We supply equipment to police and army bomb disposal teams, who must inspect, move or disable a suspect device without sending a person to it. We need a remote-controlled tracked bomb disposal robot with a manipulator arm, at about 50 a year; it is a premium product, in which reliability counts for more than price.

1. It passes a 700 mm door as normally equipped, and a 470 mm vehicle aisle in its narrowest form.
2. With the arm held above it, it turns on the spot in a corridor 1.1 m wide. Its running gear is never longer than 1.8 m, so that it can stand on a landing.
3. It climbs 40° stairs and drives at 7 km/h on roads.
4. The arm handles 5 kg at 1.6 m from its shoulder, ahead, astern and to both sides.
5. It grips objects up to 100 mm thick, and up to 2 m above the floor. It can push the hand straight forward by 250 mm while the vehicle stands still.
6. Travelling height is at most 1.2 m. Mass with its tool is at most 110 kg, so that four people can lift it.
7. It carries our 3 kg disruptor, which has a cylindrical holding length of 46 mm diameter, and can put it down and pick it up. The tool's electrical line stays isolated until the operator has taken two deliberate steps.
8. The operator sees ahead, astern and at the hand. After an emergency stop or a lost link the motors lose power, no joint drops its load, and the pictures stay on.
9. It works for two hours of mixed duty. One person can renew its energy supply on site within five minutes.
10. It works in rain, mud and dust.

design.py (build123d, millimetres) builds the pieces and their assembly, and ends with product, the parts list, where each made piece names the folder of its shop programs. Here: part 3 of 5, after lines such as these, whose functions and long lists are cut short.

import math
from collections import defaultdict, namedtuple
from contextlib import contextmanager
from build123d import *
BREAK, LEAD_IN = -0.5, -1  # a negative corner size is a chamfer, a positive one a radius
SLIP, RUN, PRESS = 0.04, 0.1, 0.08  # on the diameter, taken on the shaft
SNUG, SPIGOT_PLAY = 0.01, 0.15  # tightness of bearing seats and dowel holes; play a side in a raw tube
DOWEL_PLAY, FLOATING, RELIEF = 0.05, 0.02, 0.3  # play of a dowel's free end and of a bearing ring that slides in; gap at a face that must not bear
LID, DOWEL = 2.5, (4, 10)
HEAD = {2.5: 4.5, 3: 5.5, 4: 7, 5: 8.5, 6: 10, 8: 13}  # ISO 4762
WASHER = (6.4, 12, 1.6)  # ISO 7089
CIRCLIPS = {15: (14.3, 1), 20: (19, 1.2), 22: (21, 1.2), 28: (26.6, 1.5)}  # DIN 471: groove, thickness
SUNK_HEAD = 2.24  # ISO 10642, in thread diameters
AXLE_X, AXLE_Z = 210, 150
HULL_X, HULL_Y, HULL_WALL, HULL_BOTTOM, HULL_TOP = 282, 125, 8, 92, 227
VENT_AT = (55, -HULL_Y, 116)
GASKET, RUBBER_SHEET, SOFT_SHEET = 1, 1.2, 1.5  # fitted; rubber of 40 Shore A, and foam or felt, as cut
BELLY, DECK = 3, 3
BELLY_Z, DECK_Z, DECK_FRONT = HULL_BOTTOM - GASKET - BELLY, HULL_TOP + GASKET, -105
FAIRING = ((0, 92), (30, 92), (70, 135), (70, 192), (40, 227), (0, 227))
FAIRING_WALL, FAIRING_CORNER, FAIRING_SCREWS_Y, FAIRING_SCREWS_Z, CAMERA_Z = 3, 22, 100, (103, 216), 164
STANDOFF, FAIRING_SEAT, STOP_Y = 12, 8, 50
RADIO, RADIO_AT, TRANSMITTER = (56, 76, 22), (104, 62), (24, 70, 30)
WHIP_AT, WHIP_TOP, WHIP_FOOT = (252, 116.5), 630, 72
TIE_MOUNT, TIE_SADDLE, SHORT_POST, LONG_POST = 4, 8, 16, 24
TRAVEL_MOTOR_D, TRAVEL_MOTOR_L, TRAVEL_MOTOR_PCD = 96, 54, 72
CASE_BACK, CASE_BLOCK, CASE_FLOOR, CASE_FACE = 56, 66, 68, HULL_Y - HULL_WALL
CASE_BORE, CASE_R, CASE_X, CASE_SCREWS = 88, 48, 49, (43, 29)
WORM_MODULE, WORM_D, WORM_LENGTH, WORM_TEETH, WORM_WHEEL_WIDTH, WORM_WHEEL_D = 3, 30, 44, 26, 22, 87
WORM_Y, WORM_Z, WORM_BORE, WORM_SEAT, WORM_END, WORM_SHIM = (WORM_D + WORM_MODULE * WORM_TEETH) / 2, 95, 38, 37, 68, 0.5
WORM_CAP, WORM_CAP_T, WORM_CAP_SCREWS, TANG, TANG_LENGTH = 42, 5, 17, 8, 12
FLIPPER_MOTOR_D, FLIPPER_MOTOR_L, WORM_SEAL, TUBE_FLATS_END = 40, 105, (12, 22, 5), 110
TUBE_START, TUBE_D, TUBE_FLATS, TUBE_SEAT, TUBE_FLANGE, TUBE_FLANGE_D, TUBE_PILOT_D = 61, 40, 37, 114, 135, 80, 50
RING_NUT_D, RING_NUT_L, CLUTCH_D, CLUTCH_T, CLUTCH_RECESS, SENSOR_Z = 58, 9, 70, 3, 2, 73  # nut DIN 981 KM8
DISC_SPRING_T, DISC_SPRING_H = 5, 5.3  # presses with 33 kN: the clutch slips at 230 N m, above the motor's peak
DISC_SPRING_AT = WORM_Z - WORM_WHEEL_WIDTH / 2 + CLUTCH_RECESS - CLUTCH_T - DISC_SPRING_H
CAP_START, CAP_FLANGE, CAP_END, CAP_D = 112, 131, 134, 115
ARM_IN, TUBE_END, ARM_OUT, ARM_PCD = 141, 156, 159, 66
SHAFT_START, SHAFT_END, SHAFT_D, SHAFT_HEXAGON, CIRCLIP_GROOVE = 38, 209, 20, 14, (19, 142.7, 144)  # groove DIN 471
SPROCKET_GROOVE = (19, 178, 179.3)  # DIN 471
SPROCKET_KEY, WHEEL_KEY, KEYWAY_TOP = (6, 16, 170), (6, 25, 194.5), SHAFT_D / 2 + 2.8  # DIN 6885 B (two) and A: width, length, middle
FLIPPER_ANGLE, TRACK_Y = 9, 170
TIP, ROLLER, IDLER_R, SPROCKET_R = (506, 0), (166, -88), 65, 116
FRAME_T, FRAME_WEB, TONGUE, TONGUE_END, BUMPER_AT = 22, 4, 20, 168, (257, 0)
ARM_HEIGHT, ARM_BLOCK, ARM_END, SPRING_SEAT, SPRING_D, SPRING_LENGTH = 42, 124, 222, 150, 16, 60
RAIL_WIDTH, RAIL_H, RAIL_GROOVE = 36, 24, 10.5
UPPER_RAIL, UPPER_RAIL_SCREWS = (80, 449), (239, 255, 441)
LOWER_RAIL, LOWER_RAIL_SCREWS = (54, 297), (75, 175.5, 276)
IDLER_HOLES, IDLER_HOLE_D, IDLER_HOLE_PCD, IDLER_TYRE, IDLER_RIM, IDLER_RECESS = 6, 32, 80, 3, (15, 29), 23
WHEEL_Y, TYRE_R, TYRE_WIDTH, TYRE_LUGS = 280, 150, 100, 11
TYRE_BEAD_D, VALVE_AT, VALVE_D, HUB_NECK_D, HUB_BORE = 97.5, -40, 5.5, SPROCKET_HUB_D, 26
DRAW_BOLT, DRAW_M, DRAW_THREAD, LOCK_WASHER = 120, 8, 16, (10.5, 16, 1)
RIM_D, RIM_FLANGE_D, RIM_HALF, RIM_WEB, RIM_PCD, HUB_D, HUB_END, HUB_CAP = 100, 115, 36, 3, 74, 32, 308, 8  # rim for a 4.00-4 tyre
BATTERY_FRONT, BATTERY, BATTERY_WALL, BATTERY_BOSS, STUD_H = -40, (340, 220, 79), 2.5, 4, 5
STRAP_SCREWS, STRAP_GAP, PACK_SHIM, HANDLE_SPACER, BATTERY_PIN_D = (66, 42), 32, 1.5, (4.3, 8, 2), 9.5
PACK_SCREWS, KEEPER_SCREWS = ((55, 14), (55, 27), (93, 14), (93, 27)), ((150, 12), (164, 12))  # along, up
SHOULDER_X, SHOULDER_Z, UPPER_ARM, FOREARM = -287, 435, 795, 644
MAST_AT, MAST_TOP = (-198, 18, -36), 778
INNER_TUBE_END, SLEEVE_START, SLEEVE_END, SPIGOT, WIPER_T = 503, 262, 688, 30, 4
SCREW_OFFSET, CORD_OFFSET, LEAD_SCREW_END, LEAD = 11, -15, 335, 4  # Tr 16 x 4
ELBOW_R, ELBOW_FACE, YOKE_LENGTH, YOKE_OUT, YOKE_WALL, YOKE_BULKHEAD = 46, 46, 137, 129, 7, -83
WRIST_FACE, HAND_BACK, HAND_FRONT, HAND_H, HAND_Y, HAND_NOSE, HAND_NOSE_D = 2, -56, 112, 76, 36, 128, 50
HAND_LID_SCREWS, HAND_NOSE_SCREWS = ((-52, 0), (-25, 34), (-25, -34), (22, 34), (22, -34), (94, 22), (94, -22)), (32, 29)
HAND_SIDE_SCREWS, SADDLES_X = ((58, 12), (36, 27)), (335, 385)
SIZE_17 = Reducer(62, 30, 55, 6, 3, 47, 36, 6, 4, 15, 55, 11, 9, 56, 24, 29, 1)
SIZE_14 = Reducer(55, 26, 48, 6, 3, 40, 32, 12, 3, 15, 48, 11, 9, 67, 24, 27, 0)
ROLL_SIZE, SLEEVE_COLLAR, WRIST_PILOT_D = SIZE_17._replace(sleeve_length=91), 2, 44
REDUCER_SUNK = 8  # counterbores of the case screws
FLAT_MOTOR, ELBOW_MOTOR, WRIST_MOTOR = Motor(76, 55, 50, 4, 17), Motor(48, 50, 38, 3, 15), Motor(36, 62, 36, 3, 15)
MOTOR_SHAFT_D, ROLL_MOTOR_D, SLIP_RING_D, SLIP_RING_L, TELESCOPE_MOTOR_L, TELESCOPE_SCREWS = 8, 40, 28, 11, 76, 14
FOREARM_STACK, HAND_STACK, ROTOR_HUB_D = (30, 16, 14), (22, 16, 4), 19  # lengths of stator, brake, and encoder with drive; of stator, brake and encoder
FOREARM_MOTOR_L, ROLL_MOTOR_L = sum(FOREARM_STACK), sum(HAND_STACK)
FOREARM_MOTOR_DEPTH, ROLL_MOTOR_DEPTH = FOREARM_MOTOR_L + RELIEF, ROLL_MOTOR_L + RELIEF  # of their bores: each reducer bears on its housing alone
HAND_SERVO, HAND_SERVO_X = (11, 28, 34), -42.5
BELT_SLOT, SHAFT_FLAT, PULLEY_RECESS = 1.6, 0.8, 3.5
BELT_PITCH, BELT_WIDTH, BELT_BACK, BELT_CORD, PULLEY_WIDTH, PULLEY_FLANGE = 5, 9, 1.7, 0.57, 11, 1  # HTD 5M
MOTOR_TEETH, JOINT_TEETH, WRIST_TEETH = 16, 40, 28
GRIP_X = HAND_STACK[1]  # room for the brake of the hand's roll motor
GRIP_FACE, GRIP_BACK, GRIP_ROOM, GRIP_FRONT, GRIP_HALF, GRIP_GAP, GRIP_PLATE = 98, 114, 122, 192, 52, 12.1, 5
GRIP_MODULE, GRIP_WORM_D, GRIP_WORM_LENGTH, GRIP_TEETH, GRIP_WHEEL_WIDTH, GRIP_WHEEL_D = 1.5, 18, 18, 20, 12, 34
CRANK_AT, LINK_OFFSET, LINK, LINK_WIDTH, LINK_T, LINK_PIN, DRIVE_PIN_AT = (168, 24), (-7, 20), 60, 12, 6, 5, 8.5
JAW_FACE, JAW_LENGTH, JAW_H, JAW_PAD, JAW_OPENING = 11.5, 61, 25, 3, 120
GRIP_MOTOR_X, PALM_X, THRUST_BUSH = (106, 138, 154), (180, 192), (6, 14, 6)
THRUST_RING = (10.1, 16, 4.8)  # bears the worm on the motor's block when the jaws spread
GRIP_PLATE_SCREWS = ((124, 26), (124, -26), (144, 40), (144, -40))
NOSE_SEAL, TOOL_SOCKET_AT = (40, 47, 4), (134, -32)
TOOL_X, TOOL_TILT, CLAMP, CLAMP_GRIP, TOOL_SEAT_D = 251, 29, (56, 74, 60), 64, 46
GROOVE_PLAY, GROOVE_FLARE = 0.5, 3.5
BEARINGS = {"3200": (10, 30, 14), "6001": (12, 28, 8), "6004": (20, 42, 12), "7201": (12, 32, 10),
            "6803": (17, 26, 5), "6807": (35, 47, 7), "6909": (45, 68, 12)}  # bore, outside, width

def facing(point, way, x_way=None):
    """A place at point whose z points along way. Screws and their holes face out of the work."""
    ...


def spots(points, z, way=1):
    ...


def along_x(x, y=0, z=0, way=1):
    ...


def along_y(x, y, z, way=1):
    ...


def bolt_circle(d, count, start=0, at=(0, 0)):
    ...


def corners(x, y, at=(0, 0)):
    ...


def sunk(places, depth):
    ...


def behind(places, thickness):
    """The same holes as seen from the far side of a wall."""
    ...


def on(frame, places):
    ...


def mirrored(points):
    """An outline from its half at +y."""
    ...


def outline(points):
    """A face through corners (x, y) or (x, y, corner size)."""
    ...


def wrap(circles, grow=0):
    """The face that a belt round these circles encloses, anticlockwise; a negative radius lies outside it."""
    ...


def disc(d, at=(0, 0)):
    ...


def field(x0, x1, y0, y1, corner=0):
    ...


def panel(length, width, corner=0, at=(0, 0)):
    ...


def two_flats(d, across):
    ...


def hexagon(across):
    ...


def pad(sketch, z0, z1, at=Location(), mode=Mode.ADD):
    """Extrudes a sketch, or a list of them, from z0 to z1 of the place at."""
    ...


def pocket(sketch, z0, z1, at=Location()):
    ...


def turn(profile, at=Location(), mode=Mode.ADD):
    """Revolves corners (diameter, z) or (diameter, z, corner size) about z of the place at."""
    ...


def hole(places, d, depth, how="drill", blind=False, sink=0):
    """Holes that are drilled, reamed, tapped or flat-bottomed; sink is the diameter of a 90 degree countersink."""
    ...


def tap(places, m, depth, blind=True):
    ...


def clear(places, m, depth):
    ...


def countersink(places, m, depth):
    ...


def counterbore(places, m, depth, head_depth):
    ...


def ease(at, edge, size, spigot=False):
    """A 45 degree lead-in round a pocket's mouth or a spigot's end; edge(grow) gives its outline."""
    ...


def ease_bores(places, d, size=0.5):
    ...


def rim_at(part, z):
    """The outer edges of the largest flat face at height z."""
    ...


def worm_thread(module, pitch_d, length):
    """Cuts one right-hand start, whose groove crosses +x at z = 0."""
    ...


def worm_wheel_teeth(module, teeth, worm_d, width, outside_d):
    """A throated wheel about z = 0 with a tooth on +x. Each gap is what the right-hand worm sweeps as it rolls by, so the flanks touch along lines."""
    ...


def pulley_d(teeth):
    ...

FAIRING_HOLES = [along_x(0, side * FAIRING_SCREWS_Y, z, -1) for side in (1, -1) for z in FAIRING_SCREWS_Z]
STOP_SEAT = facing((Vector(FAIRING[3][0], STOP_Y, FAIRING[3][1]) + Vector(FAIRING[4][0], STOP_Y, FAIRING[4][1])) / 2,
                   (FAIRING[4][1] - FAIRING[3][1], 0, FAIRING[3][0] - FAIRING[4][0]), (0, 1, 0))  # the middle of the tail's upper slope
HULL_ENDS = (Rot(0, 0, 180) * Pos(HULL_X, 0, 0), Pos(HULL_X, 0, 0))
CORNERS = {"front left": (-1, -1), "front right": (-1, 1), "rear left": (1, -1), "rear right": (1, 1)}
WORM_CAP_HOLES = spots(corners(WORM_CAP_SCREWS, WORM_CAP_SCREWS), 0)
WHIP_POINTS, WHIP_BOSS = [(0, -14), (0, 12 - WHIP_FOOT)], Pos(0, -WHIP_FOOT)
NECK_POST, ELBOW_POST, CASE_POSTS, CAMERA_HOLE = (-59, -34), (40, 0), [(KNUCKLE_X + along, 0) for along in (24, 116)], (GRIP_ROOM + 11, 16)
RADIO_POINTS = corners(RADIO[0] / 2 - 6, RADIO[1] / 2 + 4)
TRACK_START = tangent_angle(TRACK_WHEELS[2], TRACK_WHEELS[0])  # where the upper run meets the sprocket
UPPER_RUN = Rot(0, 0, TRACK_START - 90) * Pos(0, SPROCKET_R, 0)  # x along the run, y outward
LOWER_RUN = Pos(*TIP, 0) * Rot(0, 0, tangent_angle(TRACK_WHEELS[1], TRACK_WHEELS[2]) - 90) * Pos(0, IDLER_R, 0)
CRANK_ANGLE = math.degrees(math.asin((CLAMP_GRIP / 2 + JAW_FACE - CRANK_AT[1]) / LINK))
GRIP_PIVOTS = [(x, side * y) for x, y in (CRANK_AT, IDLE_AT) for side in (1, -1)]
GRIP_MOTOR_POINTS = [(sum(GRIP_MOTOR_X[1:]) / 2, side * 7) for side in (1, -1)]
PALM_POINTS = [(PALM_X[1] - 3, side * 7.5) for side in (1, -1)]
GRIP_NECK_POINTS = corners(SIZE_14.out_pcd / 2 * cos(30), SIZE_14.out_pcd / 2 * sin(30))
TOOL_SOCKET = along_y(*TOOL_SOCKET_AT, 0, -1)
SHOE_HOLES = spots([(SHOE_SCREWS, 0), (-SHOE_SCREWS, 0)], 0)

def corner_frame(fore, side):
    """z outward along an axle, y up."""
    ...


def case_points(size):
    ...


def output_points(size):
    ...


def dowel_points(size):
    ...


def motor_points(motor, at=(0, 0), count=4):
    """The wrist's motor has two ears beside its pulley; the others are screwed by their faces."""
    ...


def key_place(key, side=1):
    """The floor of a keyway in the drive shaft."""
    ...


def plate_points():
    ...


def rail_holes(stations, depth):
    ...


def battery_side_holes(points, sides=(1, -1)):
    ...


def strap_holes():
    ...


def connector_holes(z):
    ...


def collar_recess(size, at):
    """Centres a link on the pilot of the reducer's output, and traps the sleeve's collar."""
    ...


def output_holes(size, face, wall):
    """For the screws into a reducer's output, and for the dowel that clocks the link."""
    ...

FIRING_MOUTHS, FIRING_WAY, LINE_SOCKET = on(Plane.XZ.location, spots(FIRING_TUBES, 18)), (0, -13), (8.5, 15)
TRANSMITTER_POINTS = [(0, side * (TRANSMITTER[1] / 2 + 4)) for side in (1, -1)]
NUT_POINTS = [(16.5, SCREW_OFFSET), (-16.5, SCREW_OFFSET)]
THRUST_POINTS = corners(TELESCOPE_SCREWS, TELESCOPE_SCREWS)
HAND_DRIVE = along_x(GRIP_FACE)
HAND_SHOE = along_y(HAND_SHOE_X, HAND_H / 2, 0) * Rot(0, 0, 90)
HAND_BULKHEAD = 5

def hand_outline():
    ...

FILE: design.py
def make_hand_housing():
    floor, seat, end_view = WRIST_FACE + HAND_BULKHEAD, GRIP_X + GRIP_FACE - SIZE_14.length, along_x(0)
    with BuildPart() as hand:
        pad(hand_outline(), -HAND_Y, HAND_Y - LID)
        chamfer(rim_at(hand.part, -HAND_Y), 1)
        pocket(disc(SIZE_17.d + 2), -HAND_Y, WRIST_FACE)
        pocket(field(HAND_BACK + 8, 52, -30, 30, 6.2), floor, HAND_Y)
        pocket(field(28, 63, -34.5, 34.5, 6.2), ROLL_MOTOR_D / 2 + 2, HAND_Y)
        pocket([panel(35, 12.6, 6.2, (45.5, side * 28.2)) for side in (1, -1)], 3 - HAND_Y, HAND_Y)  # lightening
        pocket(field(HAND_BACK + 8, -34, -30, 30, 6.2), 3 - HAND_Y, floor)
        pocket(disc(22), WRIST_FACE, floor)
        collar_recess(SIZE_17, Pos(0, 0, WRIST_FACE))
        pocket(disc(SIZE_14.d + SLIP), seat, HAND_FRONT, end_view)
        pocket(disc(ROLL_MOTOR_D + SLIP), seat - ROLL_MOTOR_DEPTH, seat, end_view)
        pocket(disc(ROLL_MOTOR_D - 4), seat - ROLL_MOTOR_L - SLIP_RING_L - 1, seat, end_view)
        ease_bores([along_x(HAND_FRONT)], SIZE_14.d + SLIP)
        output_holes(SIZE_17, WRIST_FACE, HAND_BULKHEAD)
        for at, depth, blind in zip(HAND_SIDE_SCREWS, (7, 3), (True, False)):
            tap(spots([at], -HAND_Y, -1), 3, depth, blind)  # for an accessory's bracket, blanked off
        tap(on(end_view, spots(case_points(SIZE_14), seat)), SIZE_14.m, 7)
        tap(on(end_view, spots(corners(*HAND_NOSE_SCREWS), HAND_FRONT)) + spots(HAND_LID_SCREWS, HAND_Y - LID), 3, 7)
        tap(on(HAND_SHOE, SHOE_HOLES), 4, 8)
    return hand.part


def make_hand_lid():
    with BuildPart() as lid:
        pad(hand_outline(), 0, LID)
        countersink(spots(HAND_LID_SCREWS, LID), 3, LID)
    return lid.part


def make_hand_nose():
    with BuildPart() as nose:
        pad(panel(HAND_H, 2 * HAND_Y, 3), HAND_FRONT, HAND_FRONT + 3)
        pad(disc(HAND_NOSE_D), HAND_FRONT, HAND_NOSE)
        chamfer(rim_at(nose.part, HAND_NOSE), 0.5)
        pocket(disc(NOSE_SEAL[0] + 1), HAND_FRONT, HAND_NOSE)
        pocket(disc(SIZE_14.d + 1), HAND_FRONT, HAND_FRONT + RELIEF)  # clears the reducer's case
        pocket(disc(NOSE_SEAL[1]), HAND_NOSE - NOSE_SEAL[2], HAND_NOSE)
        clear(spots(corners(*HAND_NOSE_SCREWS), HAND_FRONT + 3), 3, 3)
    return nose.part


# ================================================================ gripper
def gripper_outline():
    return outline(mirrored([(GRIP_FRONT, 16, 4), (170, GRIP_HALF, 8), (150, GRIP_HALF, 8), (GRIP_BACK, 25, 3)]))


def make_gripper_body():
    underside, end_view = -GRIP_GAP - GRIP_PLATE, along_x(0)
    with BuildPart() as body:
        pad(gripper_outline(), underside, GRIP_GAP)
        pad(disc(NOSE_SEAL[0]), GRIP_FACE, GRIP_BACK, end_view)
        ease(along_x(GRIP_FACE, way=-1), lambda grow: disc(NOSE_SEAL[0] + 2 * grow), 1, spigot=True)
        pocket(outline(mirrored([(GRIP_FRONT, 60), (148, 60), (148, 22, 2), (GRIP_ROOM, 22, 4.5)])), -GRIP_GAP, GRIP_GAP)
        pocket(wrap([(0, 0, 11.2), (13, 0, 4.2), (0, 0, 11.2), (-13, 0, 4.2)]), GRIP_FACE, GRIP_ROOM, end_view)  # motor and leads, potted in
        pocket(disc(14), 0, 20, TOOL_SOCKET)
        tap([TOOL_SOCKET], 10, 10, blind=False)
        collar_recess(SIZE_14, HAND_DRIVE)
        clear(on(end_view, spots(GRIP_NECK_POINTS, GRIP_FACE, -1)), SIZE_14.out_m, GRIP_ROOM - GRIP_FACE)
        hole(spots(GRIP_PIVOTS, -GRIP_GAP), LINK_PIN + 0.05, GRIP_PLATE, "ream")
        countersink(spots(PALM_POINTS, underside, -1) + spots(GRIP_MOTOR_POINTS, -GRIP_GAP), 3, GRIP_PLATE)
        hole(spots([CAMERA_HOLE], -GRIP_GAP), 7, GRIP_PLATE, sink=8.5)
        tap(spots(GRIP_PLATE_SCREWS, GRIP_GAP), 4, 9)
    return body.part


def make_gripper_plate():
    with BuildPart() as plate:
        pad(gripper_outline(), 0, GRIP_PLATE)
        hole(spots(GRIP_PIVOTS, GRIP_PLATE), LINK_PIN + 0.05, GRIP_PLATE, "ream")
        countersink(spots(GRIP_PLATE_SCREWS, GRIP_PLATE), 4, GRIP_PLATE)
        countersink(spots(PALM_POINTS + GRIP_MOTOR_POINTS, GRIP_PLATE), 3, GRIP_PLATE)
    return plate.part


def make_palm():
    """Takes the worm's thrust, and spaces the gripper's plates."""
    _, seat_d, seat_width = THRUST_BUSH
    with BuildPart() as palm:
        pad(field(*PALM_X, -11.5, 11.5), -GRIP_GAP, GRIP_GAP)
        pocket(disc(seat_d), PALM_X[0], PALM_X[0] + seat_width, along_x(0))
        pocket(disc(10), PALM_X[0], PALM_X[0] + seat_width + 0.5, along_x(0))
        tap(spots(PALM_POINTS, GRIP_GAP) + spots(PALM_POINTS, -GRIP_GAP, -1), 3, 7)
    return palm.part


def make_thrust_bush():
    bore, outside, length = THRUST_BUSH
    with BuildPart() as bush:
        turn([(0, 0), (outside + PRESS / 2, 0, BREAK), (outside + PRESS / 2, length, BREAK), (0, length)])
        hole(spots([(0, 0)], length), bore, length, "ream")
    return bush.part


def make_thrust_ring():
    bore, outside, length = THRUST_RING
    with BuildPart() as ring:
        turn([(bore, 0, BREAK), (outside, 0, BREAK), (outside, length, LEAD_IN), (bore, length, BREAK)])
    return ring.part


def make_gripper_worm():
    tip_d, half, (journal, _, width) = GRIP_WORM_D + 2 * GRIP_MODULE, GRIP_WORM_LENGTH / 2, THRUST_BUSH
    seat, motor = PALM_X[0] - CRANK_AT[0] - SLIP, GRIP_MOTOR_X[2] - CRANK_AT[0]
    with BuildPart() as worm:
        turn([(0, motor - 7), (8, motor - 7, BREAK), (8, motor + 0.5), (10, motor + 0.5), (10, -half), (tip_d, -half), (tip_d, half), (9.5, half),
              (9.5, seat), (journal - SLIP, seat), (journal - SLIP, seat + width, BREAK), (0, seat + width)])
        pocket([panel(10, 2, at=(0, side * 4)) for side in (1, -1)], motor - 7, motor + 0.5)
        worm_thread(GRIP_MODULE, GRIP_WORM_D, GRIP_WORM_LENGTH)
    return worm.part


def make_gripper_wheel():
    with BuildPart() as wheel:
        worm_wheel_teeth(GRIP_MODULE, GRIP_TEETH, GRIP_WORM_D, GRIP_WHEEL_WIDTH, GRIP_WHEEL_D)
        hole(spots([(0, 0)], GRIP_WHEEL_WIDTH / 2), LINK_PIN - SNUG, GRIP_WHEEL_WIDTH, "ream")
        hole(spots(drive_pin_points(), GRIP_WHEEL_WIDTH / 2), 4 - SNUG, GRIP_WHEEL_WIDTH, "ream")
    return wheel.part


def drive_pin_points():
    """One hole for each jaw, half a tooth apart in phase."""
    return [bolt_circle(2 * DRIVE_PIN_AT, 1, angle)[0] for angle in (CRANK_ANGLE, 180 - CRANK_ANGLE - 180 / GRIP_TEETH)]


def make_finger_link():
    with BuildPart() as link:
        pad(wrap([(0, 0, LINK_WIDTH / 2), (LINK, 0, LINK_WIDTH / 2)]), 0, LINK_T)
        hole(spots([(0, 0), (LINK, 0)], LINK_T), LINK_PIN - SNUG, LINK_T, "ream")
        hole(spots([(DRIVE_PIN_AT, 0)], LINK_T), 4 - SNUG, LINK_T, "ream")
    return link.part


def make_jaw():
    face, tongue = JAW_PAD - JAW_FACE, (GRIP_WHEEL_WIDTH - RUN) / 2
    with BuildPart() as jaw:
        pad(outline([(-4, face, 4), (JAW_LENGTH, face, 1), (JAW_LENGTH, face + 7, 3), (20, 8, 20), (-2, 27, 6), (-16, 24, 5)]), -JAW_H / 2, JAW_H / 2)
        pocket(field(-20, 8, -12, 30), tongue, JAW_H / 2)
        pocket(field(-20, 8, -12, 30), -JAW_H / 2, -tongue)
        hole(spots([(0, 0), LINK_OFFSET], tongue), LINK_PIN + 0.05, 2 * tongue, "ream")
    return jaw.part


def make_jaw_pad():
    with BuildPart() as rubber:
        pad(field(10, JAW_LENGTH - 1, -JAW_H / 2, JAW_H / 2, 2), 0, JAW_PAD)
    return rubber.part


def jaw_groove(grow):
    return panel(2 * (CLAMP[0] + grow), JAW_H + GROOVE_PLAY + 2 * grow)

def make_tool_clamp():
    """The block by which the jaws hold the tool, with the prong that parks it; z along the barrel."""
    depth, width, height = CLAMP
    with BuildPart() as clamp:
        pad(panel(depth, width), -height / 2, height / 2)
        prong = [(-depth / 2, -6), (-69, -6, 3), (-69, -104, 3), (-49, -104, 3), (-49, -68, 7), (-depth / 2, -68, 3),
                 (-depth / 2, -height / 2, 6.5), (-TOOL_SEAT_D / 2 + 2, -height / 2)]
        pad(outline(prong), -8, 8, Plane.XZ.location)
        pocket(disc(TOOL_SEAT_D + RUN), -height, height / 2)
        for side in (1, -1):
            mouth = Rot(0, TOOL_TILT, 0) * along_y(0, side * width / 2, -GROOVE_PLAY / 2, side)
            pocket(jaw_groove(0), (CLAMP_GRIP - width) / 2, 0, mouth)
            ease(mouth, jaw_groove, GROOVE_FLARE)
        tap(clamp_screw_holes(), 6, (width - TOOL_SEAT_D) / 2 + 1, blind=False)
        tap(sight_holes(), 4, 8)
    return clamp.part


def clamp_screw_holes():
    return [along_y(0, CLAMP[1] / 2, z) for z in (-24, 24)]


def sight_holes():
    return [along_x(CLAMP[0] / 2, side * 26, -10) for side in (1, -1)]


# ================================================================ standard parts
def make_screw(standard, m, length):
    shank, head = [(0, -length), (m, -length, -0.1 * m)], HEAD[m]
    top, profile = {"ISO4762": (m, [(m, 0), (head, 0), (head, m, -0.1 * m)]),
                    "ISO7380": (0.55 * m, [(m, 0), (1.9 * m, 0), (1.9 * m, 0.1 * m), (1.65 * m, 0.27 * m), (0.8 * m, 0.55 * m)]),
                    "ISO10642": (0, [(m, (1 - SUNK_HEAD) * m / 2), (SUNK_HEAD * m, 0)]),
                    "ISO4026": (0, [(m, 0)])}[standard]
    with BuildPart() as screw:
        turn([*shank, *profile, (0, top)])
        pocket(hexagon((0.8 if standard == "ISO4762" else 0.55) * m), top - 0.45 * m, top)
    return screw.part


def make_bearing_ring(name, outer):
    bore, outside, width = BEARINGS[name]
    middle = bore + 0.32 * (outside - bore)
    return make_ring(*((middle + 0.3, outside) if outer else (bore, middle)), width)


def make_ring(bore, outside, length):
    with BuildPart() as ring:
        turn([(bore, 0), (outside, 0), (outside, length), (bore, length)])
    return ring.part


def make_nut(d, across, height):
    with BuildPart() as nut:
        pad(hexagon(across), 0, height)
        pocket(disc(d), 0, height)
    return nut.part


def make_dowel(d, length):
    with BuildPart() as dowel:
        turn([(0, 0), (d + 0.012, 0, BREAK), (d + 0.012, length, BREAK), (0, length)])  # m6
    return dowel.part


def make_key(key, round_ends):
    with BuildPart() as feather:
        pad(panel(key[1], key[0], round_ends * key[0] / 2), 0, key[0])
    return feather.part


def make_circlip(shaft_d):
    groove_d, thickness = CIRCLIPS[shaft_d]
    with BuildPart() as clip:
        pad(disc(shaft_d + 3.5, (-0.4, 0)), 0, thickness)
        pocket([disc(groove_d), field(0, shaft_d, -1, 1)], 0, thickness)
    return clip.part


def make_ring_nut():
    with BuildPart() as nut:
        turn([(TUBE_D, 0), (RING_NUT_D, 0, BREAK), (RING_NUT_D, RING_NUT_L, BREAK), (TUBE_D, RING_NUT_L)])
        pocket([Rot(0, 0, angle) * panel(5, 6, at=(RING_NUT_D / 2, 0)) for angle in range(0, 360, 90)], 0, RING_NUT_L)
    return nut.part


def make_disc_spring():
    height, thickness = DISC_SPRING_H, DISC_SPRING_T
    with BuildPart() as spring:
        turn([(40.5, 0), (43, 0), (CLUTCH_D, height - thickness), (CLUTCH_D, height), (CLUTCH_D - 2.5, height), (40.5, thickness)])
    return spring.part


def make_coil(outside, bore, length, turns):
    """A die spring or a coiled cord; its turns are drawn as a row of beads."""
    beads = [(d, (k + along) * length / turns) for k in range(turns) for d, along in ((bore + 2, 0), (outside, 0.25), (outside, 0.75))]
    with BuildPart() as coil:
        turn([(bore, 0), *beads, (bore + 2, length), (bore, length)])
    return coil.part


def make_battery_strap():
    y, z = STRAP_SCREWS
    inner, outer = mirrored([(0, y + 10), (0, y - 8), (STRAP_GAP, y - 20, 12)][::-1]), mirrored([(STRAP_GAP + 3, y - 18, 15), (3, y - 6), (3, y + 10)])
    with BuildPart() as strap:
        pad(outline([*outer[3:], *outer[:3], *inner[2::-1], *inner[:2:-1]]), z - 10, z + 10, Pos(BATTERY[0], 0, 0))
        clear(sunk(strap_holes(), -3), 5, 3)
    return strap.part


def make_vent_plug():
    with BuildPart() as plug:
        turn([(0, -HULL_WALL), (8, -HULL_WALL, BREAK), (8, 0), (15, 0), (15, 10, LEAD_IN), (0, 10)])
        pocket(hexagon(5), 6, 10)
    return plug.part


def make_grommet(wall):
    with BuildPart() as grommet:
        turn([(4, -wall - 1.5), (12, -wall - 1.5), (13.5, -wall), (12, -wall), (12, 0), (15, 0), (15, 1), (COAX["d"], 1), (COAX["d"], -1)])
    return grommet.part


def tie_bridge(height):
    pad(panel(8, 4), height - 3, height)
    pocket(panel(4, 4), height - 3, height - 1.2)


def make_tie_mount():
    with BuildPart() as mount:
        pad(panel(12, 12, 1), 0, TIE_MOUNT - 3)
        tie_bridge(TIE_MOUNT)
    return mount.part


def make_tie_saddle():
    with BuildPart() as saddle:
        turn([(3, 0), (9, 0), (9, TIE_SADDLE - 3), (3, TIE_SADDLE - 3)])
        tie_bridge(TIE_SADDLE)
    return saddle.part


def make_tie_post(height):
    with BuildPart() as post:
        turn([(0, -3), (3, -3), (3, 0), (7, 0), (7, height - 5), (9, height - 3), (0, height - 3)])
        tie_bridge(height)
    return post.part


def make_belt(teeth, centres):
    """Drawn without its teeth."""
    wheels = [(0, 0, pulley_d(teeth) / 2), (centres, 0, pulley_d(MOTOR_TEETH) / 2)]
    with BuildPart() as belt:
        pad(wrap(wheels, BELT_BACK), -BELT_WIDTH / 2 + 0.1, BELT_WIDTH / 2 - 0.1)
        pocket(wrap(wheels), -BELT_WIDTH, BELT_WIDTH)
    return belt.part


def make_tyre():
    half, bead = TYRE_WIDTH / 2, RIM_FLANGE_D + 2
    with BuildPart() as lug:
        loft([along_x(r) * outline([(-42 - w, -5), (-w, 33), (-w, half + 4), (w, half + 4), (w, 29), (w - 38, -9)]) for r, w in ((96, 11), (TYRE_R + 2, 3.5))])
        turn(mirrored([(2 * TYRE_R, 14), (2 * TYRE_R - 4, 34), (2 * TYRE_R - 14, half), (204, half - 2), (236, 39), (258, 20)]), mode=Mode.INTERSECT)
    with BuildPart() as tyre:
        outside = [(TYRE_BEAD_D, RIM_HALF), (bead, RIM_HALF), (150, half, 25), (226, half, 38), (274, 22, 36)]
        inside = [(262, 19, 30), (222, half - 5, 33), (152, half - 5, 20), (bead, RIM_HALF - 9), (TYRE_BEAD_D, RIM_HALF - 9)]
        turn(mirrored(outside) + [(d, -z, *r) for d, z, *r in reversed(inside)] + inside)
        add([Pos(0, 0, side * z) * Solid.make_torus(d / 2, 1.2) for d, z in ((128, 40.4), (188, half - 0.3)) for side in (1, -1)])  # sidewall ribs
        pair = (lug.part, Rot(0, 0, 180 / TYRE_LUGS) * lug.part.mirror(Plane.XY))
        add([Rot(0, 0, 360 * k / TYRE_LUGS) * one for k in range(TYRE_LUGS) for one in pair])
    return tyre.part


def make_tyre_tube():
    """Drawn slack inside its tyre."""
    radial = along_x(0, way=-1)
    with BuildPart() as tube:
        turn(mirrored([(256, 26, 22), (TYRE_BEAD_D, 26, 8)]))
        pad(disc(VALVE_D), -VALVE_AT - 3.5, RIM_D / 2 + 1, radial)
        turn([(0, 0), (5, 0), (5, 10), (7.5, 12), (7.5, 28, LEAD_IN), (0, 28)], Pos(VALVE_AT, 0))
        turn(mirrored([(254, 25, 21), (RIM_D + 1, 25, 7)]), mode=Mode.SUBTRACT)
        pocket(disc(3), -VALVE_AT - 2, RIM_D / 2 + 2, radial)
        pocket(disc(2, (VALVE_AT, 0)), 0, 20)
    return tube.part


# ================================================================ bought units
def reducer_race(size):
    return round(0.36 * size.length)


def make_reducer_case(size, pilot_d=0):
    """Circular spline and outer ring of the crossed roller bearing; z = 0 is the output face."""
    race, bore = reducer_race(size), size.out_d + RUN
    with BuildPart() as case:
        turn([(bore, -2), (size.d, -2, BREAK), (size.d, -size.length, BREAK), (size.shaft_d + RUN, -size.length), (size.shaft_d + RUN, 3 - size.length),
              (size.out_d - 5.8, 3 - size.length), (size.out_d - 5.8, race - size.length), (bore, race - size.length),
              (bore, -race / 2 - 2), (bore + 2, -race / 2 - 1), (bore, -race / 2)])
        if pilot_d:
            turn([(pilot_d - 4, -size.length), (pilot_d - SLIP, -size.length), (pilot_d - SLIP, -size.length - 3, BREAK), (pilot_d - 4, -size.length - 3)])
        counterbore(spots(case_points(size), -2), size.m, size.length - 2, REDUCER_SUNK)
    return case.part


def make_reducer_output(size):
    """Flexspline cup on the inner ring of the crossed roller bearing."""
    race, mouth = reducer_race(size), 4 - size.length
    with BuildPart() as output:
        turn([(size.sleeve_d, 0), (size.out_d, 0, BREAK), (size.out_d, -race / 2), (size.out_d + 2, -race / 2 - 1), (size.out_d, -race / 2 - 2),
              (size.out_d, -race), (size.out_d - 6, -race), (size.out_d - 6, mouth), (size.out_d - 8, mouth), (size.out_d - 8, -race), (size.sleeve_d, -race)])
        turn([(size.collar_d + 0.4, 0), (size.pilot_d - SLIP, 0), (size.pilot_d - SLIP, SLEEVE_COLLAR, BREAK), (size.collar_d + 0.4, SLEEVE_COLLAR)])
        tap(spots(output_points(size), 0), size.out_m, race - 1, blind=False)
        for at in dowel_points(size):
            pocket(disc(DOWEL[0] + SLIP, at), -DOWEL[1] / 2, 0)
    return output.part


def make_wave_generator(size):
    back, cam = 3.1 - size.length, reducer_race(size) - size.length
    with BuildPart() as generator:
        turn([(size.sleeve_d + 1, -size.shaft_end), (size.shaft_d, -size.shaft_end, BREAK), (size.shaft_d, back), (size.out_d - 8.2, back),
              (size.out_d - 8.2, cam), (size.sleeve_d + 1, cam)])
        end, (groove_d, clip) = Pos(0, 0, -size.shaft_end), CIRCLIPS[size.shaft_d]
        pocket([panel(size.shaft_d, 2 * SHAFT_FLAT, at=(0, side * size.shaft_d / 2)) for side in (1, -1)], 0, PULLEY_WIDTH, end)
        pocket((disc(size.shaft_d + 1) - disc(groove_d)).face(), PULLEY_RECESS - clip - RUN, PULLEY_RECESS, end)
    return generator.part


MOUTH = Pos(0, 0, 4)  # of a socket
RADIO_SOCKETS = spots([(-8, -24), (17, 2)], RADIO[2])
TRANSMITTER_SOCKETS = (*spots([(0, 20)], -TRANSMITTER[2], -1), along_y(7.5, -TRANSMITTER[1] / 2, -14, -1))


def socket(place, length=17, width=12):
    pad(panel(length, width), -3, MOUTH.position.Z, place)


def rear_face(length):
    return Pos(0, 0, -length) * Rot(180, 0, 0)


def motor_socket(motor):
    return along_x(motor.d / 2, 0, -motor.length / 2)


def make_gearmotor(motor):
    """z = 0 is the mounting face."""
    d, length = motor.d, motor.length
    with BuildPart() as case:
        turn([(0, -8), (14.1, -8), (14.1, 0), (d - 4, 0, BREAK), (d - 4, -0.3 * length), (d, -0.3 * length, LEAD_IN), (d, -0.75 * length, LEAD_IN),
              (d - 3, -0.75 * length), (d - 3, -length, LEAD_IN), (0, -length)])
        if motor is WRIST_MOTOR:
            pad(wrap([(*at, 4.5) for at in motor_points(motor)]), -8, 0)
        else:
            socket(motor_socket(motor))
        tap(spots(motor_points(motor, count=8), 0), motor.m, 8, blind=False)
    return case.part


def make_gearmotor_shaft(motor):
    with BuildPart() as shaft:
        turn([(0, -7.9), (14, -7.9), (14, 0), (MOTOR_SHAFT_D, 0), (MOTOR_SHAFT_D, motor.shaft, BREAK), (0, motor.shaft)])
        pocket(field(MOTOR_SHAFT_D / 2 - 0.5, 8, -4, 4), motor.shaft - PULLEY_WIDTH, motor.shaft)
    return shaft.part


TRAVEL_SOCKET = Rot(0, 0, -15) * along_x(TRAVEL_MOTOR_D / 2, 0, -TRAVEL_MOTOR_L / 2)


def make_travel_motor():
    with BuildPart() as case:
        turn([(0, -21), (34.1, -21), (34.1, -14.9), (30.1, -14.9), (30.1, 0), (TRAVEL_MOTOR_D, 0, LEAD_IN), (TRAVEL_MOTOR_D, 12 - TRAVEL_MOTOR_L, LEAD_IN),
              (76, 12 - TRAVEL_MOTOR_L), (76, -TRAVEL_MOTOR_L, LEAD_IN), (0, -TRAVEL_MOTOR_L)])
        tap(spots(bolt_circle(TRAVEL_MOTOR_PCD, 12), 0), 5, 10, blind=False)
        socket(TRAVEL_SOCKET, 16, 14)
    return case.part


def make_travel_output():
    with BuildPart() as output:
        turn([(0, -20.9), (34, -20.9), (34, -15), (30, -15), (30, 0), (0, 0)])
        pocket(hexagon(SHAFT_HEXAGON), -19, 0)
    return output.part


def flanged_motor(d, length, flange, flange_t):
    pad(panel(flange, flange, 3), -flange_t, 0)
    turn([(0, 0), (d, 0), (d, -0.4 * length), (d - 2, -0.4 * length), (d - 2, -0.8 * length), (d, -0.8 * length), (d, -length, LEAD_IN), (0, -length)])
    pocket(disc(20.1), -17, 0)
    pocket(disc(22.1), -17, -14.8)
    socket(rear_face(length))


def make_flipper_motor():
    with BuildPart() as case:
        flanged_motor(FLIPPER_MOTOR_D, FLIPPER_MOTOR_L, WORM_CAP, 6)
        clear(WORM_CAP_HOLES, 4, 6)
    return case.part


def make_telescope_motor():
    with BuildPart() as case:
        flanged_motor(32, TELESCOPE_MOTOR_L, 36, 9)
        tap(spots(THRUST_POINTS, 0), 4, 9, blind=False)
    return case.part


def make_socket_output(d=20, depth=16.9, bore=12, across=TANG):
    """A gearmotor's hollow output, which takes a tang."""
    with BuildPart() as output:
        pad(disc(d), -depth, 0)
        pad(disc(d + 2), -depth, 2 - depth)
        pocket(two_flats(bore + RUN, across + 0.05), 1.5 - depth, 0)
        pocket(disc(bore + RUN), -2.5, 0)
    return output.part


def make_roll_stator(stack):
    with BuildPart() as stator:
        turn([(26.4, 0), (ROLL_MOTOR_D, 0, BREAK), (ROLL_MOTOR_D, -stack[0], BREAK), (26.4, -stack[0])])
    return stator.part


def make_roll_brake(stack):
    near, far = -stack[0], -sum(stack[:2])
    with BuildPart() as brake:
        turn([(ROTOR_HUB_D + 0.2, near), (ROLL_MOTOR_D, near, BREAK), (ROLL_MOTOR_D, far, BREAK), (ROTOR_HUB_D + 0.2, far)])
    return brake.part


def make_roll_encoder(stack):
    """Reads the rotor's hub, and the cable sleeve, which turns with the joint's output."""
    near, far = -sum(stack[:-1]), -sum(stack)
    with BuildPart() as encoder:
        turn([(ROTOR_HUB_D + 1, near), (ROLL_MOTOR_D, near, BREAK), (ROLL_MOTOR_D, far, BREAK), (12, far), (12, near - 2), (ROTOR_HUB_D + 1, near - 2)])
    return encoder.part


def make_roll_rotor(stack):
    bore, end = SIZE_17.shaft_d + SLIP, -sum(stack[:-1]) - 1.5
    with BuildPart() as rotor:
        turn([(bore, -1), (26, -1), (26, 1 - stack[0]), (ROTOR_HUB_D, 1 - stack[0]), (ROTOR_HUB_D, end), (bore, end)])
    return rotor.part


def make_hand_servo():
    length, width, height = HAND_SERVO
    with BuildPart() as servo:
        pad(panel(length, width, 1), 0, height)
    return servo.part


def make_tool_socket():
    with BuildPart() as jack:
        turn([(0, -8), (10, -8), (10, 0), (13, 0), (13, 3, BREAK), (8, 3), (8, 12, BREAK), (5.5, 12), (5.5, 6), (0, 6)])
    return jack.part


def make_line_socket():
    d, length = LINE_SOCKET
    with BuildPart() as jack:
        turn([(0, -length), (d + 2 * PRESS, -length, BREAK), (d + 2 * PRESS, 0), (11, 0), (11, 1), (4, 1), (4, 2 - length), (0, 2 - length)])
    return jack.part


def make_slip_ring():
    with BuildPart() as brushes:
        turn([(9.1, 0), (SLIP_RING_D, 0), (SLIP_RING_D, -SLIP_RING_L, BREAK), (0, -SLIP_RING_L), (0, 2 - SLIP_RING_L), (9.1, 2 - SLIP_RING_L)])
    return brushes.part


def make_gripper_motor():
    back, block, face = GRIP_MOTOR_X
    with BuildPart() as case:
        pad(disc(22), back, block, along_x(0))
        pad(field(block, face, -11, 11), -GRIP_GAP, GRIP_GAP)
        pocket(disc(11.1), face - 9, face, along_x(0))
        pocket(disc(13.1), face - 9, face - 6.8, along_x(0))
        tap(spots(GRIP_MOTOR_POINTS, GRIP_GAP), 3, 6, blind=False)
    return case.part


def make_lead_screw():
    top, width = UPPER_ARM + YOKE_BULKHEAD, BEARINGS["3200"][2]
    with BuildPart() as screw:
        turn([(0, LEAD_SCREW_END), (16, LEAD_SCREW_END, -2), (16, SLEEVE_END), (10, SLEEVE_END), (10, SLEEVE_END + width + 8),
              (8, SLEEVE_END + width + 8), (8, top + TANG_LENGTH, BREAK), (0, top + TANG_LENGTH)])
        pocket([panel(10, 2, at=(0, side * 4)) for side in (1, -1)], top, top + TANG_LENGTH)
    return screw.part


def make_lead_nut():
    with BuildPart() as nut:
        pad(disc(24 - SLIP), -6, 0)
        pad(wrap([(-16.5, 0, 3.5), (0, -1, 12), (16.5, 0, 3.5), (0, 1, 12)]), 0, 4)
        pad(disc(22), -32, -6)
        pocket(disc(16 + RUN), -32, 4)
        clear(spots([(x, 0) for x, _ in NUT_POINTS], 4), 3, 4)
    return nut.part


def make_angle_sensor():
    with BuildPart() as sensor:
        pad(disc(8), -11, 0)
        pad(hexagon(11), 0, 8)
    return sensor.part


def make_drive_camera():
    with BuildPart() as camera:
        turn([(0, -40), (22, -40), (22, -12), (24, -12), (24, 0), (36, 0), (36, 4, LEAD_IN), (22, 4), (16, 1), (0, 2)])
    return camera.part


def make_gripper_camera():
    top = -GRIP_GAP - GRIP_PLATE
    with BuildPart() as camera:
        pad(outline([(124, top), (124, top - 32, 2), (150, top - 32, 2), (152, top - 22), (166, top - 22, 1), (166, top)]), -21, 21, Plane.XZ.location)
        turn([(0, 0), (18, 0), (18, 3), (13, 3), (11, 1), (0, 2)], along_x(166, 0, top - 11))
        tap(spots(GRIP_MOTOR_POINTS, top), 3, 7, blind=False)
    return camera.part


def make_radio():
    length, width, height = RADIO
    with BuildPart() as radio:
        pad(panel(length, width, 3), 0, height)
        pad(panel(length, width + 16, 3), 0, 3)
        pocket([panel(3, width, at=(x, 0)) for x in range(-18, 19, 6)], height - 3, height)
        clear(spots(RADIO_POINTS, 3), 3, 3)
        socket(RADIO_SOCKETS[0], 14, 8)
        socket(RADIO_SOCKETS[1], 7, 7)
    return radio.part


def make_video_transmitter():
    length, width, height = TRANSMITTER
    with BuildPart() as transmitter:
        pad(panel(length, width, 2), -height, 0)
        pad(panel(length, width + 16, 4), -3, 0)
        clear(spots(TRANSMITTER_POINTS, 0), 4, 3)
        socket(TRANSMITTER_SOCKETS[0])
        socket(TRANSMITTER_SOCKETS[1], 7, 7)
    return transmitter.part


def make_whip_antenna():
    top = WHIP_TOP - DECK_Z - DECK
    with BuildPart() as whip:
        turn([(0, 0), (12, 0), (12, 45), (9, 50), (9, 100), (5, 108), (5, top - 16), (8, top - 15), (8, top, 2), (0, top)])
        pad(field(-8, 8, -WHIP_FOOT - 8, 7, 4), 0, 3)
        pad(disc(10), -DECK - 1, 0, WHIP_BOSS)
        clear(spots(WHIP_POINTS, 3), 3, 3)
    return whip.part


def make_mast_antenna():
    top = MAST_TOP - SHOULDER_Z - MAST_AT[1]
    with BuildPart() as mast:
        turn([(0, -18), (12, -18), (12, 0), (16, 0), (16, 8), (10, 12), (10, 165), (15, 167), (15, top, 5), (0, top)])
    return mast.part


def make_stop_button():
    with BuildPart() as button:
        turn([(0, -32), (22, -32), (22, 0), (28, 0), (28, 6), (16, 6), (16, 12), (32, 12), (32, 20, 5), (0, 20)])
    return button.part


def make_main_switch():
    with BuildPart() as switch:
        turn([(0, -18), (10, -18), (10, -10), (12, -10), (12, 0), (15, 0), (15, 2, BREAK), (9, 2), (9, 4, BREAK), (0, 4)])
    return switch.part


def make_warning_lamp():
    with BuildPart() as lamp:
        turn([(0, -5), (8, -5), (8, 0), (12, 0), (12, 16, 4), (0, 16)])
    return lamp.part


def make_cell_pack():
    half = BATTERY[1] / 2 - BATTERY_WALL - PACK_SHIM
    with BuildPart() as pack:
        pad([disc(21, (x, z)) for x in range(60, 171, 22) for z in (24, 46)], 7 - half, half - 7, Plane.XZ.location)
        for start in (-half, half - 7):
            pad(field(40, 184, 6, 62, 3), start, start + 7, Plane.XZ.location)
        pad(field(40, 46, 10, 58), 7 - half, half - 7, Plane.XZ.location)
        tap(sunk(battery_side_holes(PACK_SCREWS + KEEPER_SCREWS), BATTERY_WALL + PACK_SHIM), 4, 6.5, blind=False)
    return pack.part


def make_battery_connector(d, reach, bore=0):
    """z = 0 is the inner face of its panel."""
    with BuildPart() as connector:
        pad(wrap([(-19, 0, 4), (0, -1, d / 2 - 0.5), (19, 0, 4), (0, 1, d / 2 - 0.5)]), -5, 0)
        nose = [(d, reach), (bore, reach, -1.5), (bore, 6), (0, 6)] if bore else [(d, reach, -2), (0, reach)]
        turn([(0, 0), (d, 0), *nose])
        tap(connector_holes(0), 3, 5, blind=False)
    return connector.part


def make_disruptor():
    """Only the outside of the bought tool; z along the barrel from the clamp."""
    with BuildPart() as tool:
        turn([(0, -205), (28, -205), (28, -213), (37, -213, LEAD_IN), (37, -122), (TOOL_SEAT_D, -118), (TOOL_SEAT_D, CLAMP[2] / 2), (58, CLAMP[2] / 2, LEAD_IN),
              (58, 62), (68, 68), (68, 100), (63, 106), (63, 243), (59, 244), (59, 247), (63, 248), (63, 262, -2), (0, 262)])
        pad(field(-44, -24, -2, 24, 4), 212, 272)
        pad(disc(22), 262, 272)
        pad(hexagon(26), 272, 296)
    return tool.part


def make_tool_sight():
    """Range finder with an aiming camera on a stalk."""
    face = CLAMP[0] / 2
    with BuildPart() as sight:
        pad(field(face, face + 4, -CLAMP_GRIP / 2, CLAMP_GRIP / 2), -28, 8)
        pad(field(face + 4, face + 50, -21, 21, 4), -64, 30)
        pad(disc(12, (face + 22, 0)), -95, -64)
        pad(field(face + 2, face + 40, -17, 17, 6), -124, -95)
        clear(sunk(sight_holes(), -4), 4, 4)
    return sight.part


# ================================================================ fitting: each copy's place and body, in the order of assembly
PLACES, BODIES, STEPS = defaultdict(list), defaultdict(list, hull=[]), [[]]
JOINS, JOINTS, COUPLES, DRIVES, LOOPS, SCREWS = [], [], [], [], [], {}
SCREW_STANDARDS = {"Cap screw": "ISO4762", "Button screw": "ISO7380", "Countersunk screw": "ISO10642", "Set screw": "ISO4026"}
CAP, BUTTON, SUNK, SET = SCREW_STANDARDS
UP, DOWN, FLIP = (0, 0, 1), (0, 0, -1), Rot(180, 0, 0)


def point(frame, *local):
    return [round(v, 3) for v in (frame * Pos(*local) if local else frame).position]


def way(frame, local=UP):
    return [round(v, 6) + 0.0 for v in (frame * Pos(*local)).position - frame.position]


def copy_of(piece, at, body):
    PLACES[piece].append(at)
    BODIES[body].append(f"{piece}-{len(PLACES[piece])}")
    return BODIES[body][-1]


def put(names, direction=None, travel=60, **more):
    STEPS[-1].append({"put": list(names), **({"from": direction, "travel": travel} if direction and STEPS[-1] else {}), **more})


def join(one, other, how):
    JOINS.append([one, other, how])


def fit(piece, at, body, side=UP, travel=60, **joins):
    """Puts one copy in from a side of its own frame; joins name the copies that it is pressed, glued or clamped to."""
    name = copy_of(piece, at, body)
    put([name], way(at, side), travel)
    for how, other in joins.items():
        join(name, other, how)
    return name


def screws(kind, m, length, places, body):
    piece, by_way = f"{kind} M{m}x{length}", defaultdict(list)
    SCREWS[piece] = (SCREW_STANDARDS[kind], m, length)
    for place in places:
        by_way[tuple(way(place))].append(copy_of(piece, place, body))
    for direction, names in by_way.items():
        put(names, list(direction), length + (30 if kind == SET else 2))


@contextmanager
def aside(name, direction, travel=150, **more):
    """A sub-assembly that is built on the bench and then put in."""
    STEPS.append([])
    yield
    steps = STEPS.pop()
    STEPS[0].append({"group": name, "steps": steps})
    put(["@" + name], direction, travel, **more)


def bearing(name, at, inner_body, outer_body, side=UP, shaft=None, housing=None, travel=60):
    rings = [copy_of(f"Bearing {name} {ring}", at, body) for ring, body in (("inner", inner_body), ("outer", outer_body))]
    put(rings, way(at, side), travel)
    for ring, seat in zip(rings, (shaft, housing)):
        if seat:
            join(ring, seat, "press")
    return rings


def unit(parts, at, side=UP, travel=60):
    """The parts of one bought unit, each (piece, body), which go in together."""
    names = [copy_of(piece, at, body) for piece, body in parts]
    put(names, way(at, side), travel)
    return names


def dowels(places, body, **joins):
    for place in sunk(places, DOWEL[1] / 2):
        fit("Dowel", place, body, travel=20, **joins)


def hinge(name, on_body, at, axis=UP, moves=None, **more):
    JOINTS.append({"name": name, "type": "hinge", "on": on_body, "moves": moves or name, "at": point(at), "axis": way(at, axis), **more})


def drive(joint, by, rated, peak, speed, **more):
    """rated: the less of what the motor gives through its gearing and what the reducer bears on average. Drives without a brake hold by their gearing."""
    DRIVES.append({"joint": joint, "by": by, "rated": rated, "peak": peak, "speed": speed, "brake": True, **more})


# ---------------------------------------------------------------- chassis
def corner_frames(corner):
    """The corner's frame, its hand (1 if the flipper points along its x), and the frames of the flipper arm and the drive shaft."""
    fore, side = CORNERS[corner]
    frame, hand = corner_frame(fore, side), -fore * side
    return frame, hand, *(frame * Rot(0, 0, 90 + hand * (angle - 90)) for angle in (FLIPPER_ANGLE, FLIPPER_ANGLE + TRACK_START))


def worm_frame(corner):
    frame, hand, _, _ = corner_frames(corner)
    return frame * facing((0, WORM_Y, WORM_Z), (-hand, 0, 0), (0, -1, 0))


def fit_hull():
    fit("Hull", Location(), "hull")
    fit("Vent plug", along_y(*VENT_AT, -1), "hull")
    for end, name, piece in zip(HULL_ENDS, ("nose", "tail"), ("Fairing", "Tail fairing")):
        with aside(name, way(end, (1, 0, 0))):
            fairing = fit(piece, end * Pos(GASKET, 0, 0), "hull")
            if name == "tail":
                fit("Stop button", end * Pos(GASKET, 0, 0) * STOP_SEAT, "hull")
                put([copy_of("Stop button nut", end * Pos(GASKET, 0, 0) * STOP_SEAT * rear_face(2.5), "hull")], path=[way(STOP_SEAT, (0, 0, -35)), [-60, 0, 0]])
            fit("Fairing gasket", end * along_x(GASKET - SOFT_SHEET), "hull", DOWN, glue=fairing)
            lens = end * along_x(GASKET + FAIRING[2][0], 0, CAMERA_Z)
            fit("Drive camera", lens, "hull")
            fit("Camera nut", lens * Pos(0, 0, -FAIRING_WALL) * FLIP, "hull")
        screws(CAP, 4, 16, on(end, behind(FAIRING_HOLES, GASKET + FAIRING_SEAT)), "hull")


def fit_gear_case(corner):
    (frame, hand, _, shaft_at), far_end = corner_frames(corner), worm_frame(corner) * FLIP
    with aside(corner + " gear case", list(UP), 200):
        fit("Gear case", frame, "hull")
        with aside(corner + " end cap", way(far_end), 30):
            cap = fit("Worm end cap", far_end * Pos(0, 0, CASE_X), "hull")
            fit("Worm shim", far_end * Pos(0, 0, WORM_SEAT + BEARINGS["7201"][2]), "hull", DOWN)
            worm_ring, _ = bearing("7201", far_end * Pos(0, 0, WORM_SEAT), corner + " worm", "hull", DOWN, housing=cap)
        screws(CAP, 4, 14, on(far_end * Pos(0, 0, CASE_X + WORM_CAP_T), WORM_CAP_HOLES), "hull")
        back = Pos(0, 0, CASE_BACK)
        travel_motor = [copy_of("Travel motor", frame * back * Rot(0, 0, -150 * (hand > 0)), "hull"), copy_of("Travel motor output", shaft_at * back, corner + " wheel")]
        put(travel_motor, way(frame, DOWN))
        screws(CAP, 5, 14, on(frame, spots(bolt_circle(TRAVEL_MOTOR_PCD, 6), CASE_FLOOR - 6)), "hull")
        fit("Angle sensor", frame * along_x(-hand * CASE_X, 0, SENSOR_Z, -hand), "hull")
        fit("Vent plug", frame * along_x(hand * CASE_X, 0, SENSOR_Z, hand), "hull")
    hinge(corner + " flipper", "hull", frame * Pos(0, 0, WORM_Z), (0, 0, hand), range=[-90, 90])
    hinge(corner + " wheel", corner + " flipper", frame * Pos(0, 0, TRACK_Y), (0, 0, -CORNERS[corner][1]))
    drive(corner + " wheel", travel_motor, 24, 50, 860, **{"with": corner + " flipper"})
    return worm_ring


def fit_worm(corner, far_ring, wheel):
    """The worm is screwed in through its wheel's throat; its far journal slides into its bearing, wet with anaerobic retaining compound."""
    at, body = worm_frame(corner), corner + " worm"
    cap_face = at * Pos(0, 0, CASE_X + WORM_CAP_T)
    with aside(corner + " worm shaft", way(at), 100, lead=round(math.pi * WORM_MODULE, 4), at=point(at)):
        worm = fit("Worm", at, body)
        bearing("7201", at * Pos(0, 0, WORM_SEAT), body, "hull", shaft=worm)
    join(far_ring, worm, "glue")
    with aside(corner + " worm cap", way(at), 60):
        cap = fit("Worm cap", at * Pos(0, 0, CASE_X), "hull")
        fit("Worm seal", at * Pos(0, 0, CASE_X), "hull", press=cap)
    motor = unit([("Flipper motor", "hull"), ("Flipper motor output", body)], cap_face * FLIP, DOWN)
    for place in on(cap_face, sunk(WORM_CAP_HOLES, -6)):
        screws(CAP, 4, 20, [place], "hull")
    hinge(body, "hull", at)
    COUPLES.append({"follows": body, "drive": corner + " flipper", "ratio": -WORM_TEETH, "between": [worm, wheel]})
    drive(corner + " flipper", motor, 165, 220, 13)  # 0.27 N m x 66 x 0.75 x 26 x 0.48; standing up with the arm out asks 156


def fit_pivot(corner, worm_ring):
    """The cartridge of pivot tube, clutch and drive shaft: its four bearings are pressed on the bench, and it slides into the gear case."""
    (frame, _, arm_at, shaft_at), flipper, wheel = corner_frames(corner), corner + " flipper", corner + " wheel"
    wheel_face = WORM_WHEEL_WIDTH / 2

    def station(z):
        return arm_at * Pos(0, 0, z)

    with aside(corner + " pivot", way(frame), 100):
        cap = fit("Pivot cap", frame, "hull")
        inner_ring, _ = bearing("6909", station(TUBE_SEAT), flipper, "hull", DOWN, housing=cap)
        fit("Pivot seal", station(CAP_END - 7), "hull", press=cap)
        with aside(corner + " pivot tube", way(frame), 100):
            tube = fit("Pivot tube", arm_at, flipper)
            fit("Flipper dowel", arm_at * Pos(0, ARM_PCD / 2, TUBE_FLANGE), flipper, press=tube)
        join(tube, inner_ring, "press")
        fit("Clutch spacer", station(WORM_Z + wheel_face + CLUTCH_T), flipper, DOWN)
        fit("Clutch plate", station(WORM_Z + wheel_face), flipper, DOWN)
        worm_wheel = fit("Worm wheel", frame * Pos(0, 0, WORM_Z) * Rot(0, 0, 90), flipper, DOWN)  # slips between its plates on overload
        fit("Clutch plate", station(DISC_SPRING_AT + DISC_SPRING_H), flipper, DOWN)
        fit("Disc spring", station(DISC_SPRING_AT), flipper, DOWN)
        nut = fit("Ring nut", station(DISC_SPRING_AT - RING_NUT_L), flipper, DOWN)  # locked in its thread, as each slip drags on it
        fit("Magnet ring", station(SENSOR_Z - 2.5), flipper, DOWN, glue=nut)
        bearing("6807", frame * Pos(0, 0, TUBE_START), flipper, "hull", DOWN, tube)
        with aside(corner + " shaft", way(frame), 130):
            shaft = fit("Drive shaft", shaft_at, wheel)
            _, outer_ring = bearing("6004", station(CIRCLIP_GROOVE[2]), wheel, flipper, DOWN, shaft, travel=130)
            fit("Circlip 20", shaft_at * Pos(0, 0, CIRCLIP_GROOVE[1] + 0.05), wheel, DOWN, 120, snap=shaft)
        join(outer_ring, tube, "press")
        bearing("6803", station(TUBE_START), wheel, flipper, DOWN, shaft, tube)
    screws(CAP, 6, 25, on(frame, spots(corners(*CASE_SCREWS), CAP_FLANGE)), "hull")
    fit_worm(corner, worm_ring, worm_wheel)
    return shaft


def fit_idler(name, at, flipper, frame):
    hub, width = FRAME_T / 2, BEARINGS["6001"][2]
    first, _ = bearing("6001", at * FLIP * Pos(0, 0, hub - width), name, flipper, housing=frame)
    axle = fit("Idler axle", at, name, press=first)
    bearing("6001", at * Pos(0, 0, hub - width), name, flipper, shaft=axle, housing=frame)
    for side in (at, at * FLIP):
        wheel = fit("Idler disc", side, name)
        tyre = fit("Idler tyre", side, name, glue=wheel)
        screws(BUTTON, 6, 12, [side * Pos(0, 0, IDLER_RECESS)], name)
    hinge(name, flipper, at)
    return tyre

def fit_flipper(corner, shaft):
    (_, hand, arm_at, shaft_at), flipper, wheel = corner_frames(corner), corner + " flipper", corner + " wheel"
    middle = arm_at * Pos(0, 0, TRACK_Y)
    frame_at, face = middle if hand > 0 else middle * FLIP, middle * Pos(0, 0, FRAME_T / 2)
    fit("Flipper arm", arm_at, flipper, travel=150)
    screws(CAP, 6, 16, on(arm_at, spots(bolt_circle(ARM_PCD, 6), ARM_OUT - 8)), flipper)
    for side in (1, -1):
        fit("Sprocket key", shaft_at * key_place(SPROCKET_KEY, side), wheel, travel=10)
    sprocket = fit("Sprocket", shaft_at * Pos(0, 0, TRACK_Y), wheel, travel=130)
    fit("Circlip 20", shaft_at * Pos(0, 0, SPROCKET_GROOVE[1] + 0.05), wheel, snap=shaft)
    fit("Spring pin", middle * along_x(SPRING_SEAT), flipper, travel=80)
    fit("Tension spring", middle * along_x(SPRING_SEAT), flipper, travel=80)
    with aside(corner + " frame", way(frame_at, (1, 0, 0)), 80):
        frame = fit("Flipper frame", frame_at, flipper)
        for piece, run, stations in (("Upper rail", UPPER_RUN, UPPER_RAIL_SCREWS), ("Lower rail", LOWER_RUN, LOWER_RAIL_SCREWS)):
            fit(piece, frame_at * run, flipper, (0, 1, 0))
            screws(SUNK, 4, 20, on(frame_at * run, rail_holes(stations, RAIL_GROOVE)), flipper)
        idlers = {corner + name: fit_idler(corner + name, frame_at * Pos(*centre), flipper, frame) for name, centre in ((" idler", TIP), (" roller", ROLLER))}
        fit("Bumper", face * Pos(*BUMPER_AT), flipper)
        fit("Washer", face * Pos(*BUMPER_AT, 4), flipper)
        screws(CAP, 6, 25, [face * Pos(*BUMPER_AT, 4 + WASHER[2])], flipper)
    fit("Tension plate", face * Pos(0, 0, RUN), flipper)  # under it the greased tongue gives 5 mm, until it meets the spring's pin
    screws(CAP, 4, 12, on(face, spots(plate_points(), RUN + LID)), flipper)
    track, cord = copy_of("Track", frame_at, flipper), copy_of("Track cord", frame_at, flipper)
    join(track, cord, "overmould")
    for ply in (cord, track):
        put([ply], in_place="wound")  # endless: laid into the sprocket's groove, then worked on sideways while the outer idler discs are off
    COUPLES.extend({"follows": name, "drive": wheel, "between": [tyre, sprocket], "belt": track} for name, tyre in idlers.items())


def fit_wheel(corner, shaft):
    (frame, _, _, shaft_at), wheel, (fore, side) = corner_frames(corner), corner + " wheel", CORNERS[corner]
    middle = shaft_at * Pos(0, 0, WHEEL_Y)
    fit("Wheel key", shaft_at * key_place(WHEEL_KEY), wheel, travel=10, press=shaft)
    with aside(corner + " wheel set", way(frame)):
        fit("Wheel hub", shaft_at, wheel)
        inner = fit("Rim half", middle * FLIP, wheel, DOWN, 80)
        tyre = copy_of("Tyre", facing((fore * AXLE_X, side * WHEEL_Y, AXLE_Z), (0, 1, 0), (0, 0, -1)) * Rot(0, 0, 12), wheel)
        rubbers = [tyre, copy_of("Tyre tube", middle, wheel)]
        put(rubbers, way(frame), 100)
        for half in (inner, fit("Rim half", middle, wheel)):
            for rubber in rubbers:
                join(rubber, half, "press")
        screws(CAP, 5, 14, on(middle, spots(bolt_circle(RIM_PCD, 5), RIM_WEB)), wheel)
    fit("Hub cap", shaft_at * Pos(0, 0, HUB_END), wheel)
    fit("Lock washer", shaft_at * Pos(0, 0, HUB_END + HUB_CAP), wheel)
    fit("Wheel knob", shaft_at * Pos(0, 0, HUB_END + HUB_CAP + LOCK_WASHER[2]), wheel)


def board_frame(at):
    return Pos(*at, BELLY_Z + STANDOFF)


BELLY_TIES = {"trunk": ((-215, 0, 0), (-128, 4, 10)), "tail": ((230, -35, 0), (170, -38, 10)), "stop": ((245, 0, 0), (150, 0, 0)),
              "nose": ((-230, -35, 0), (-140, -44, -25), (-50, -109, 0), (50, -109, 0))}  # x, y, direction
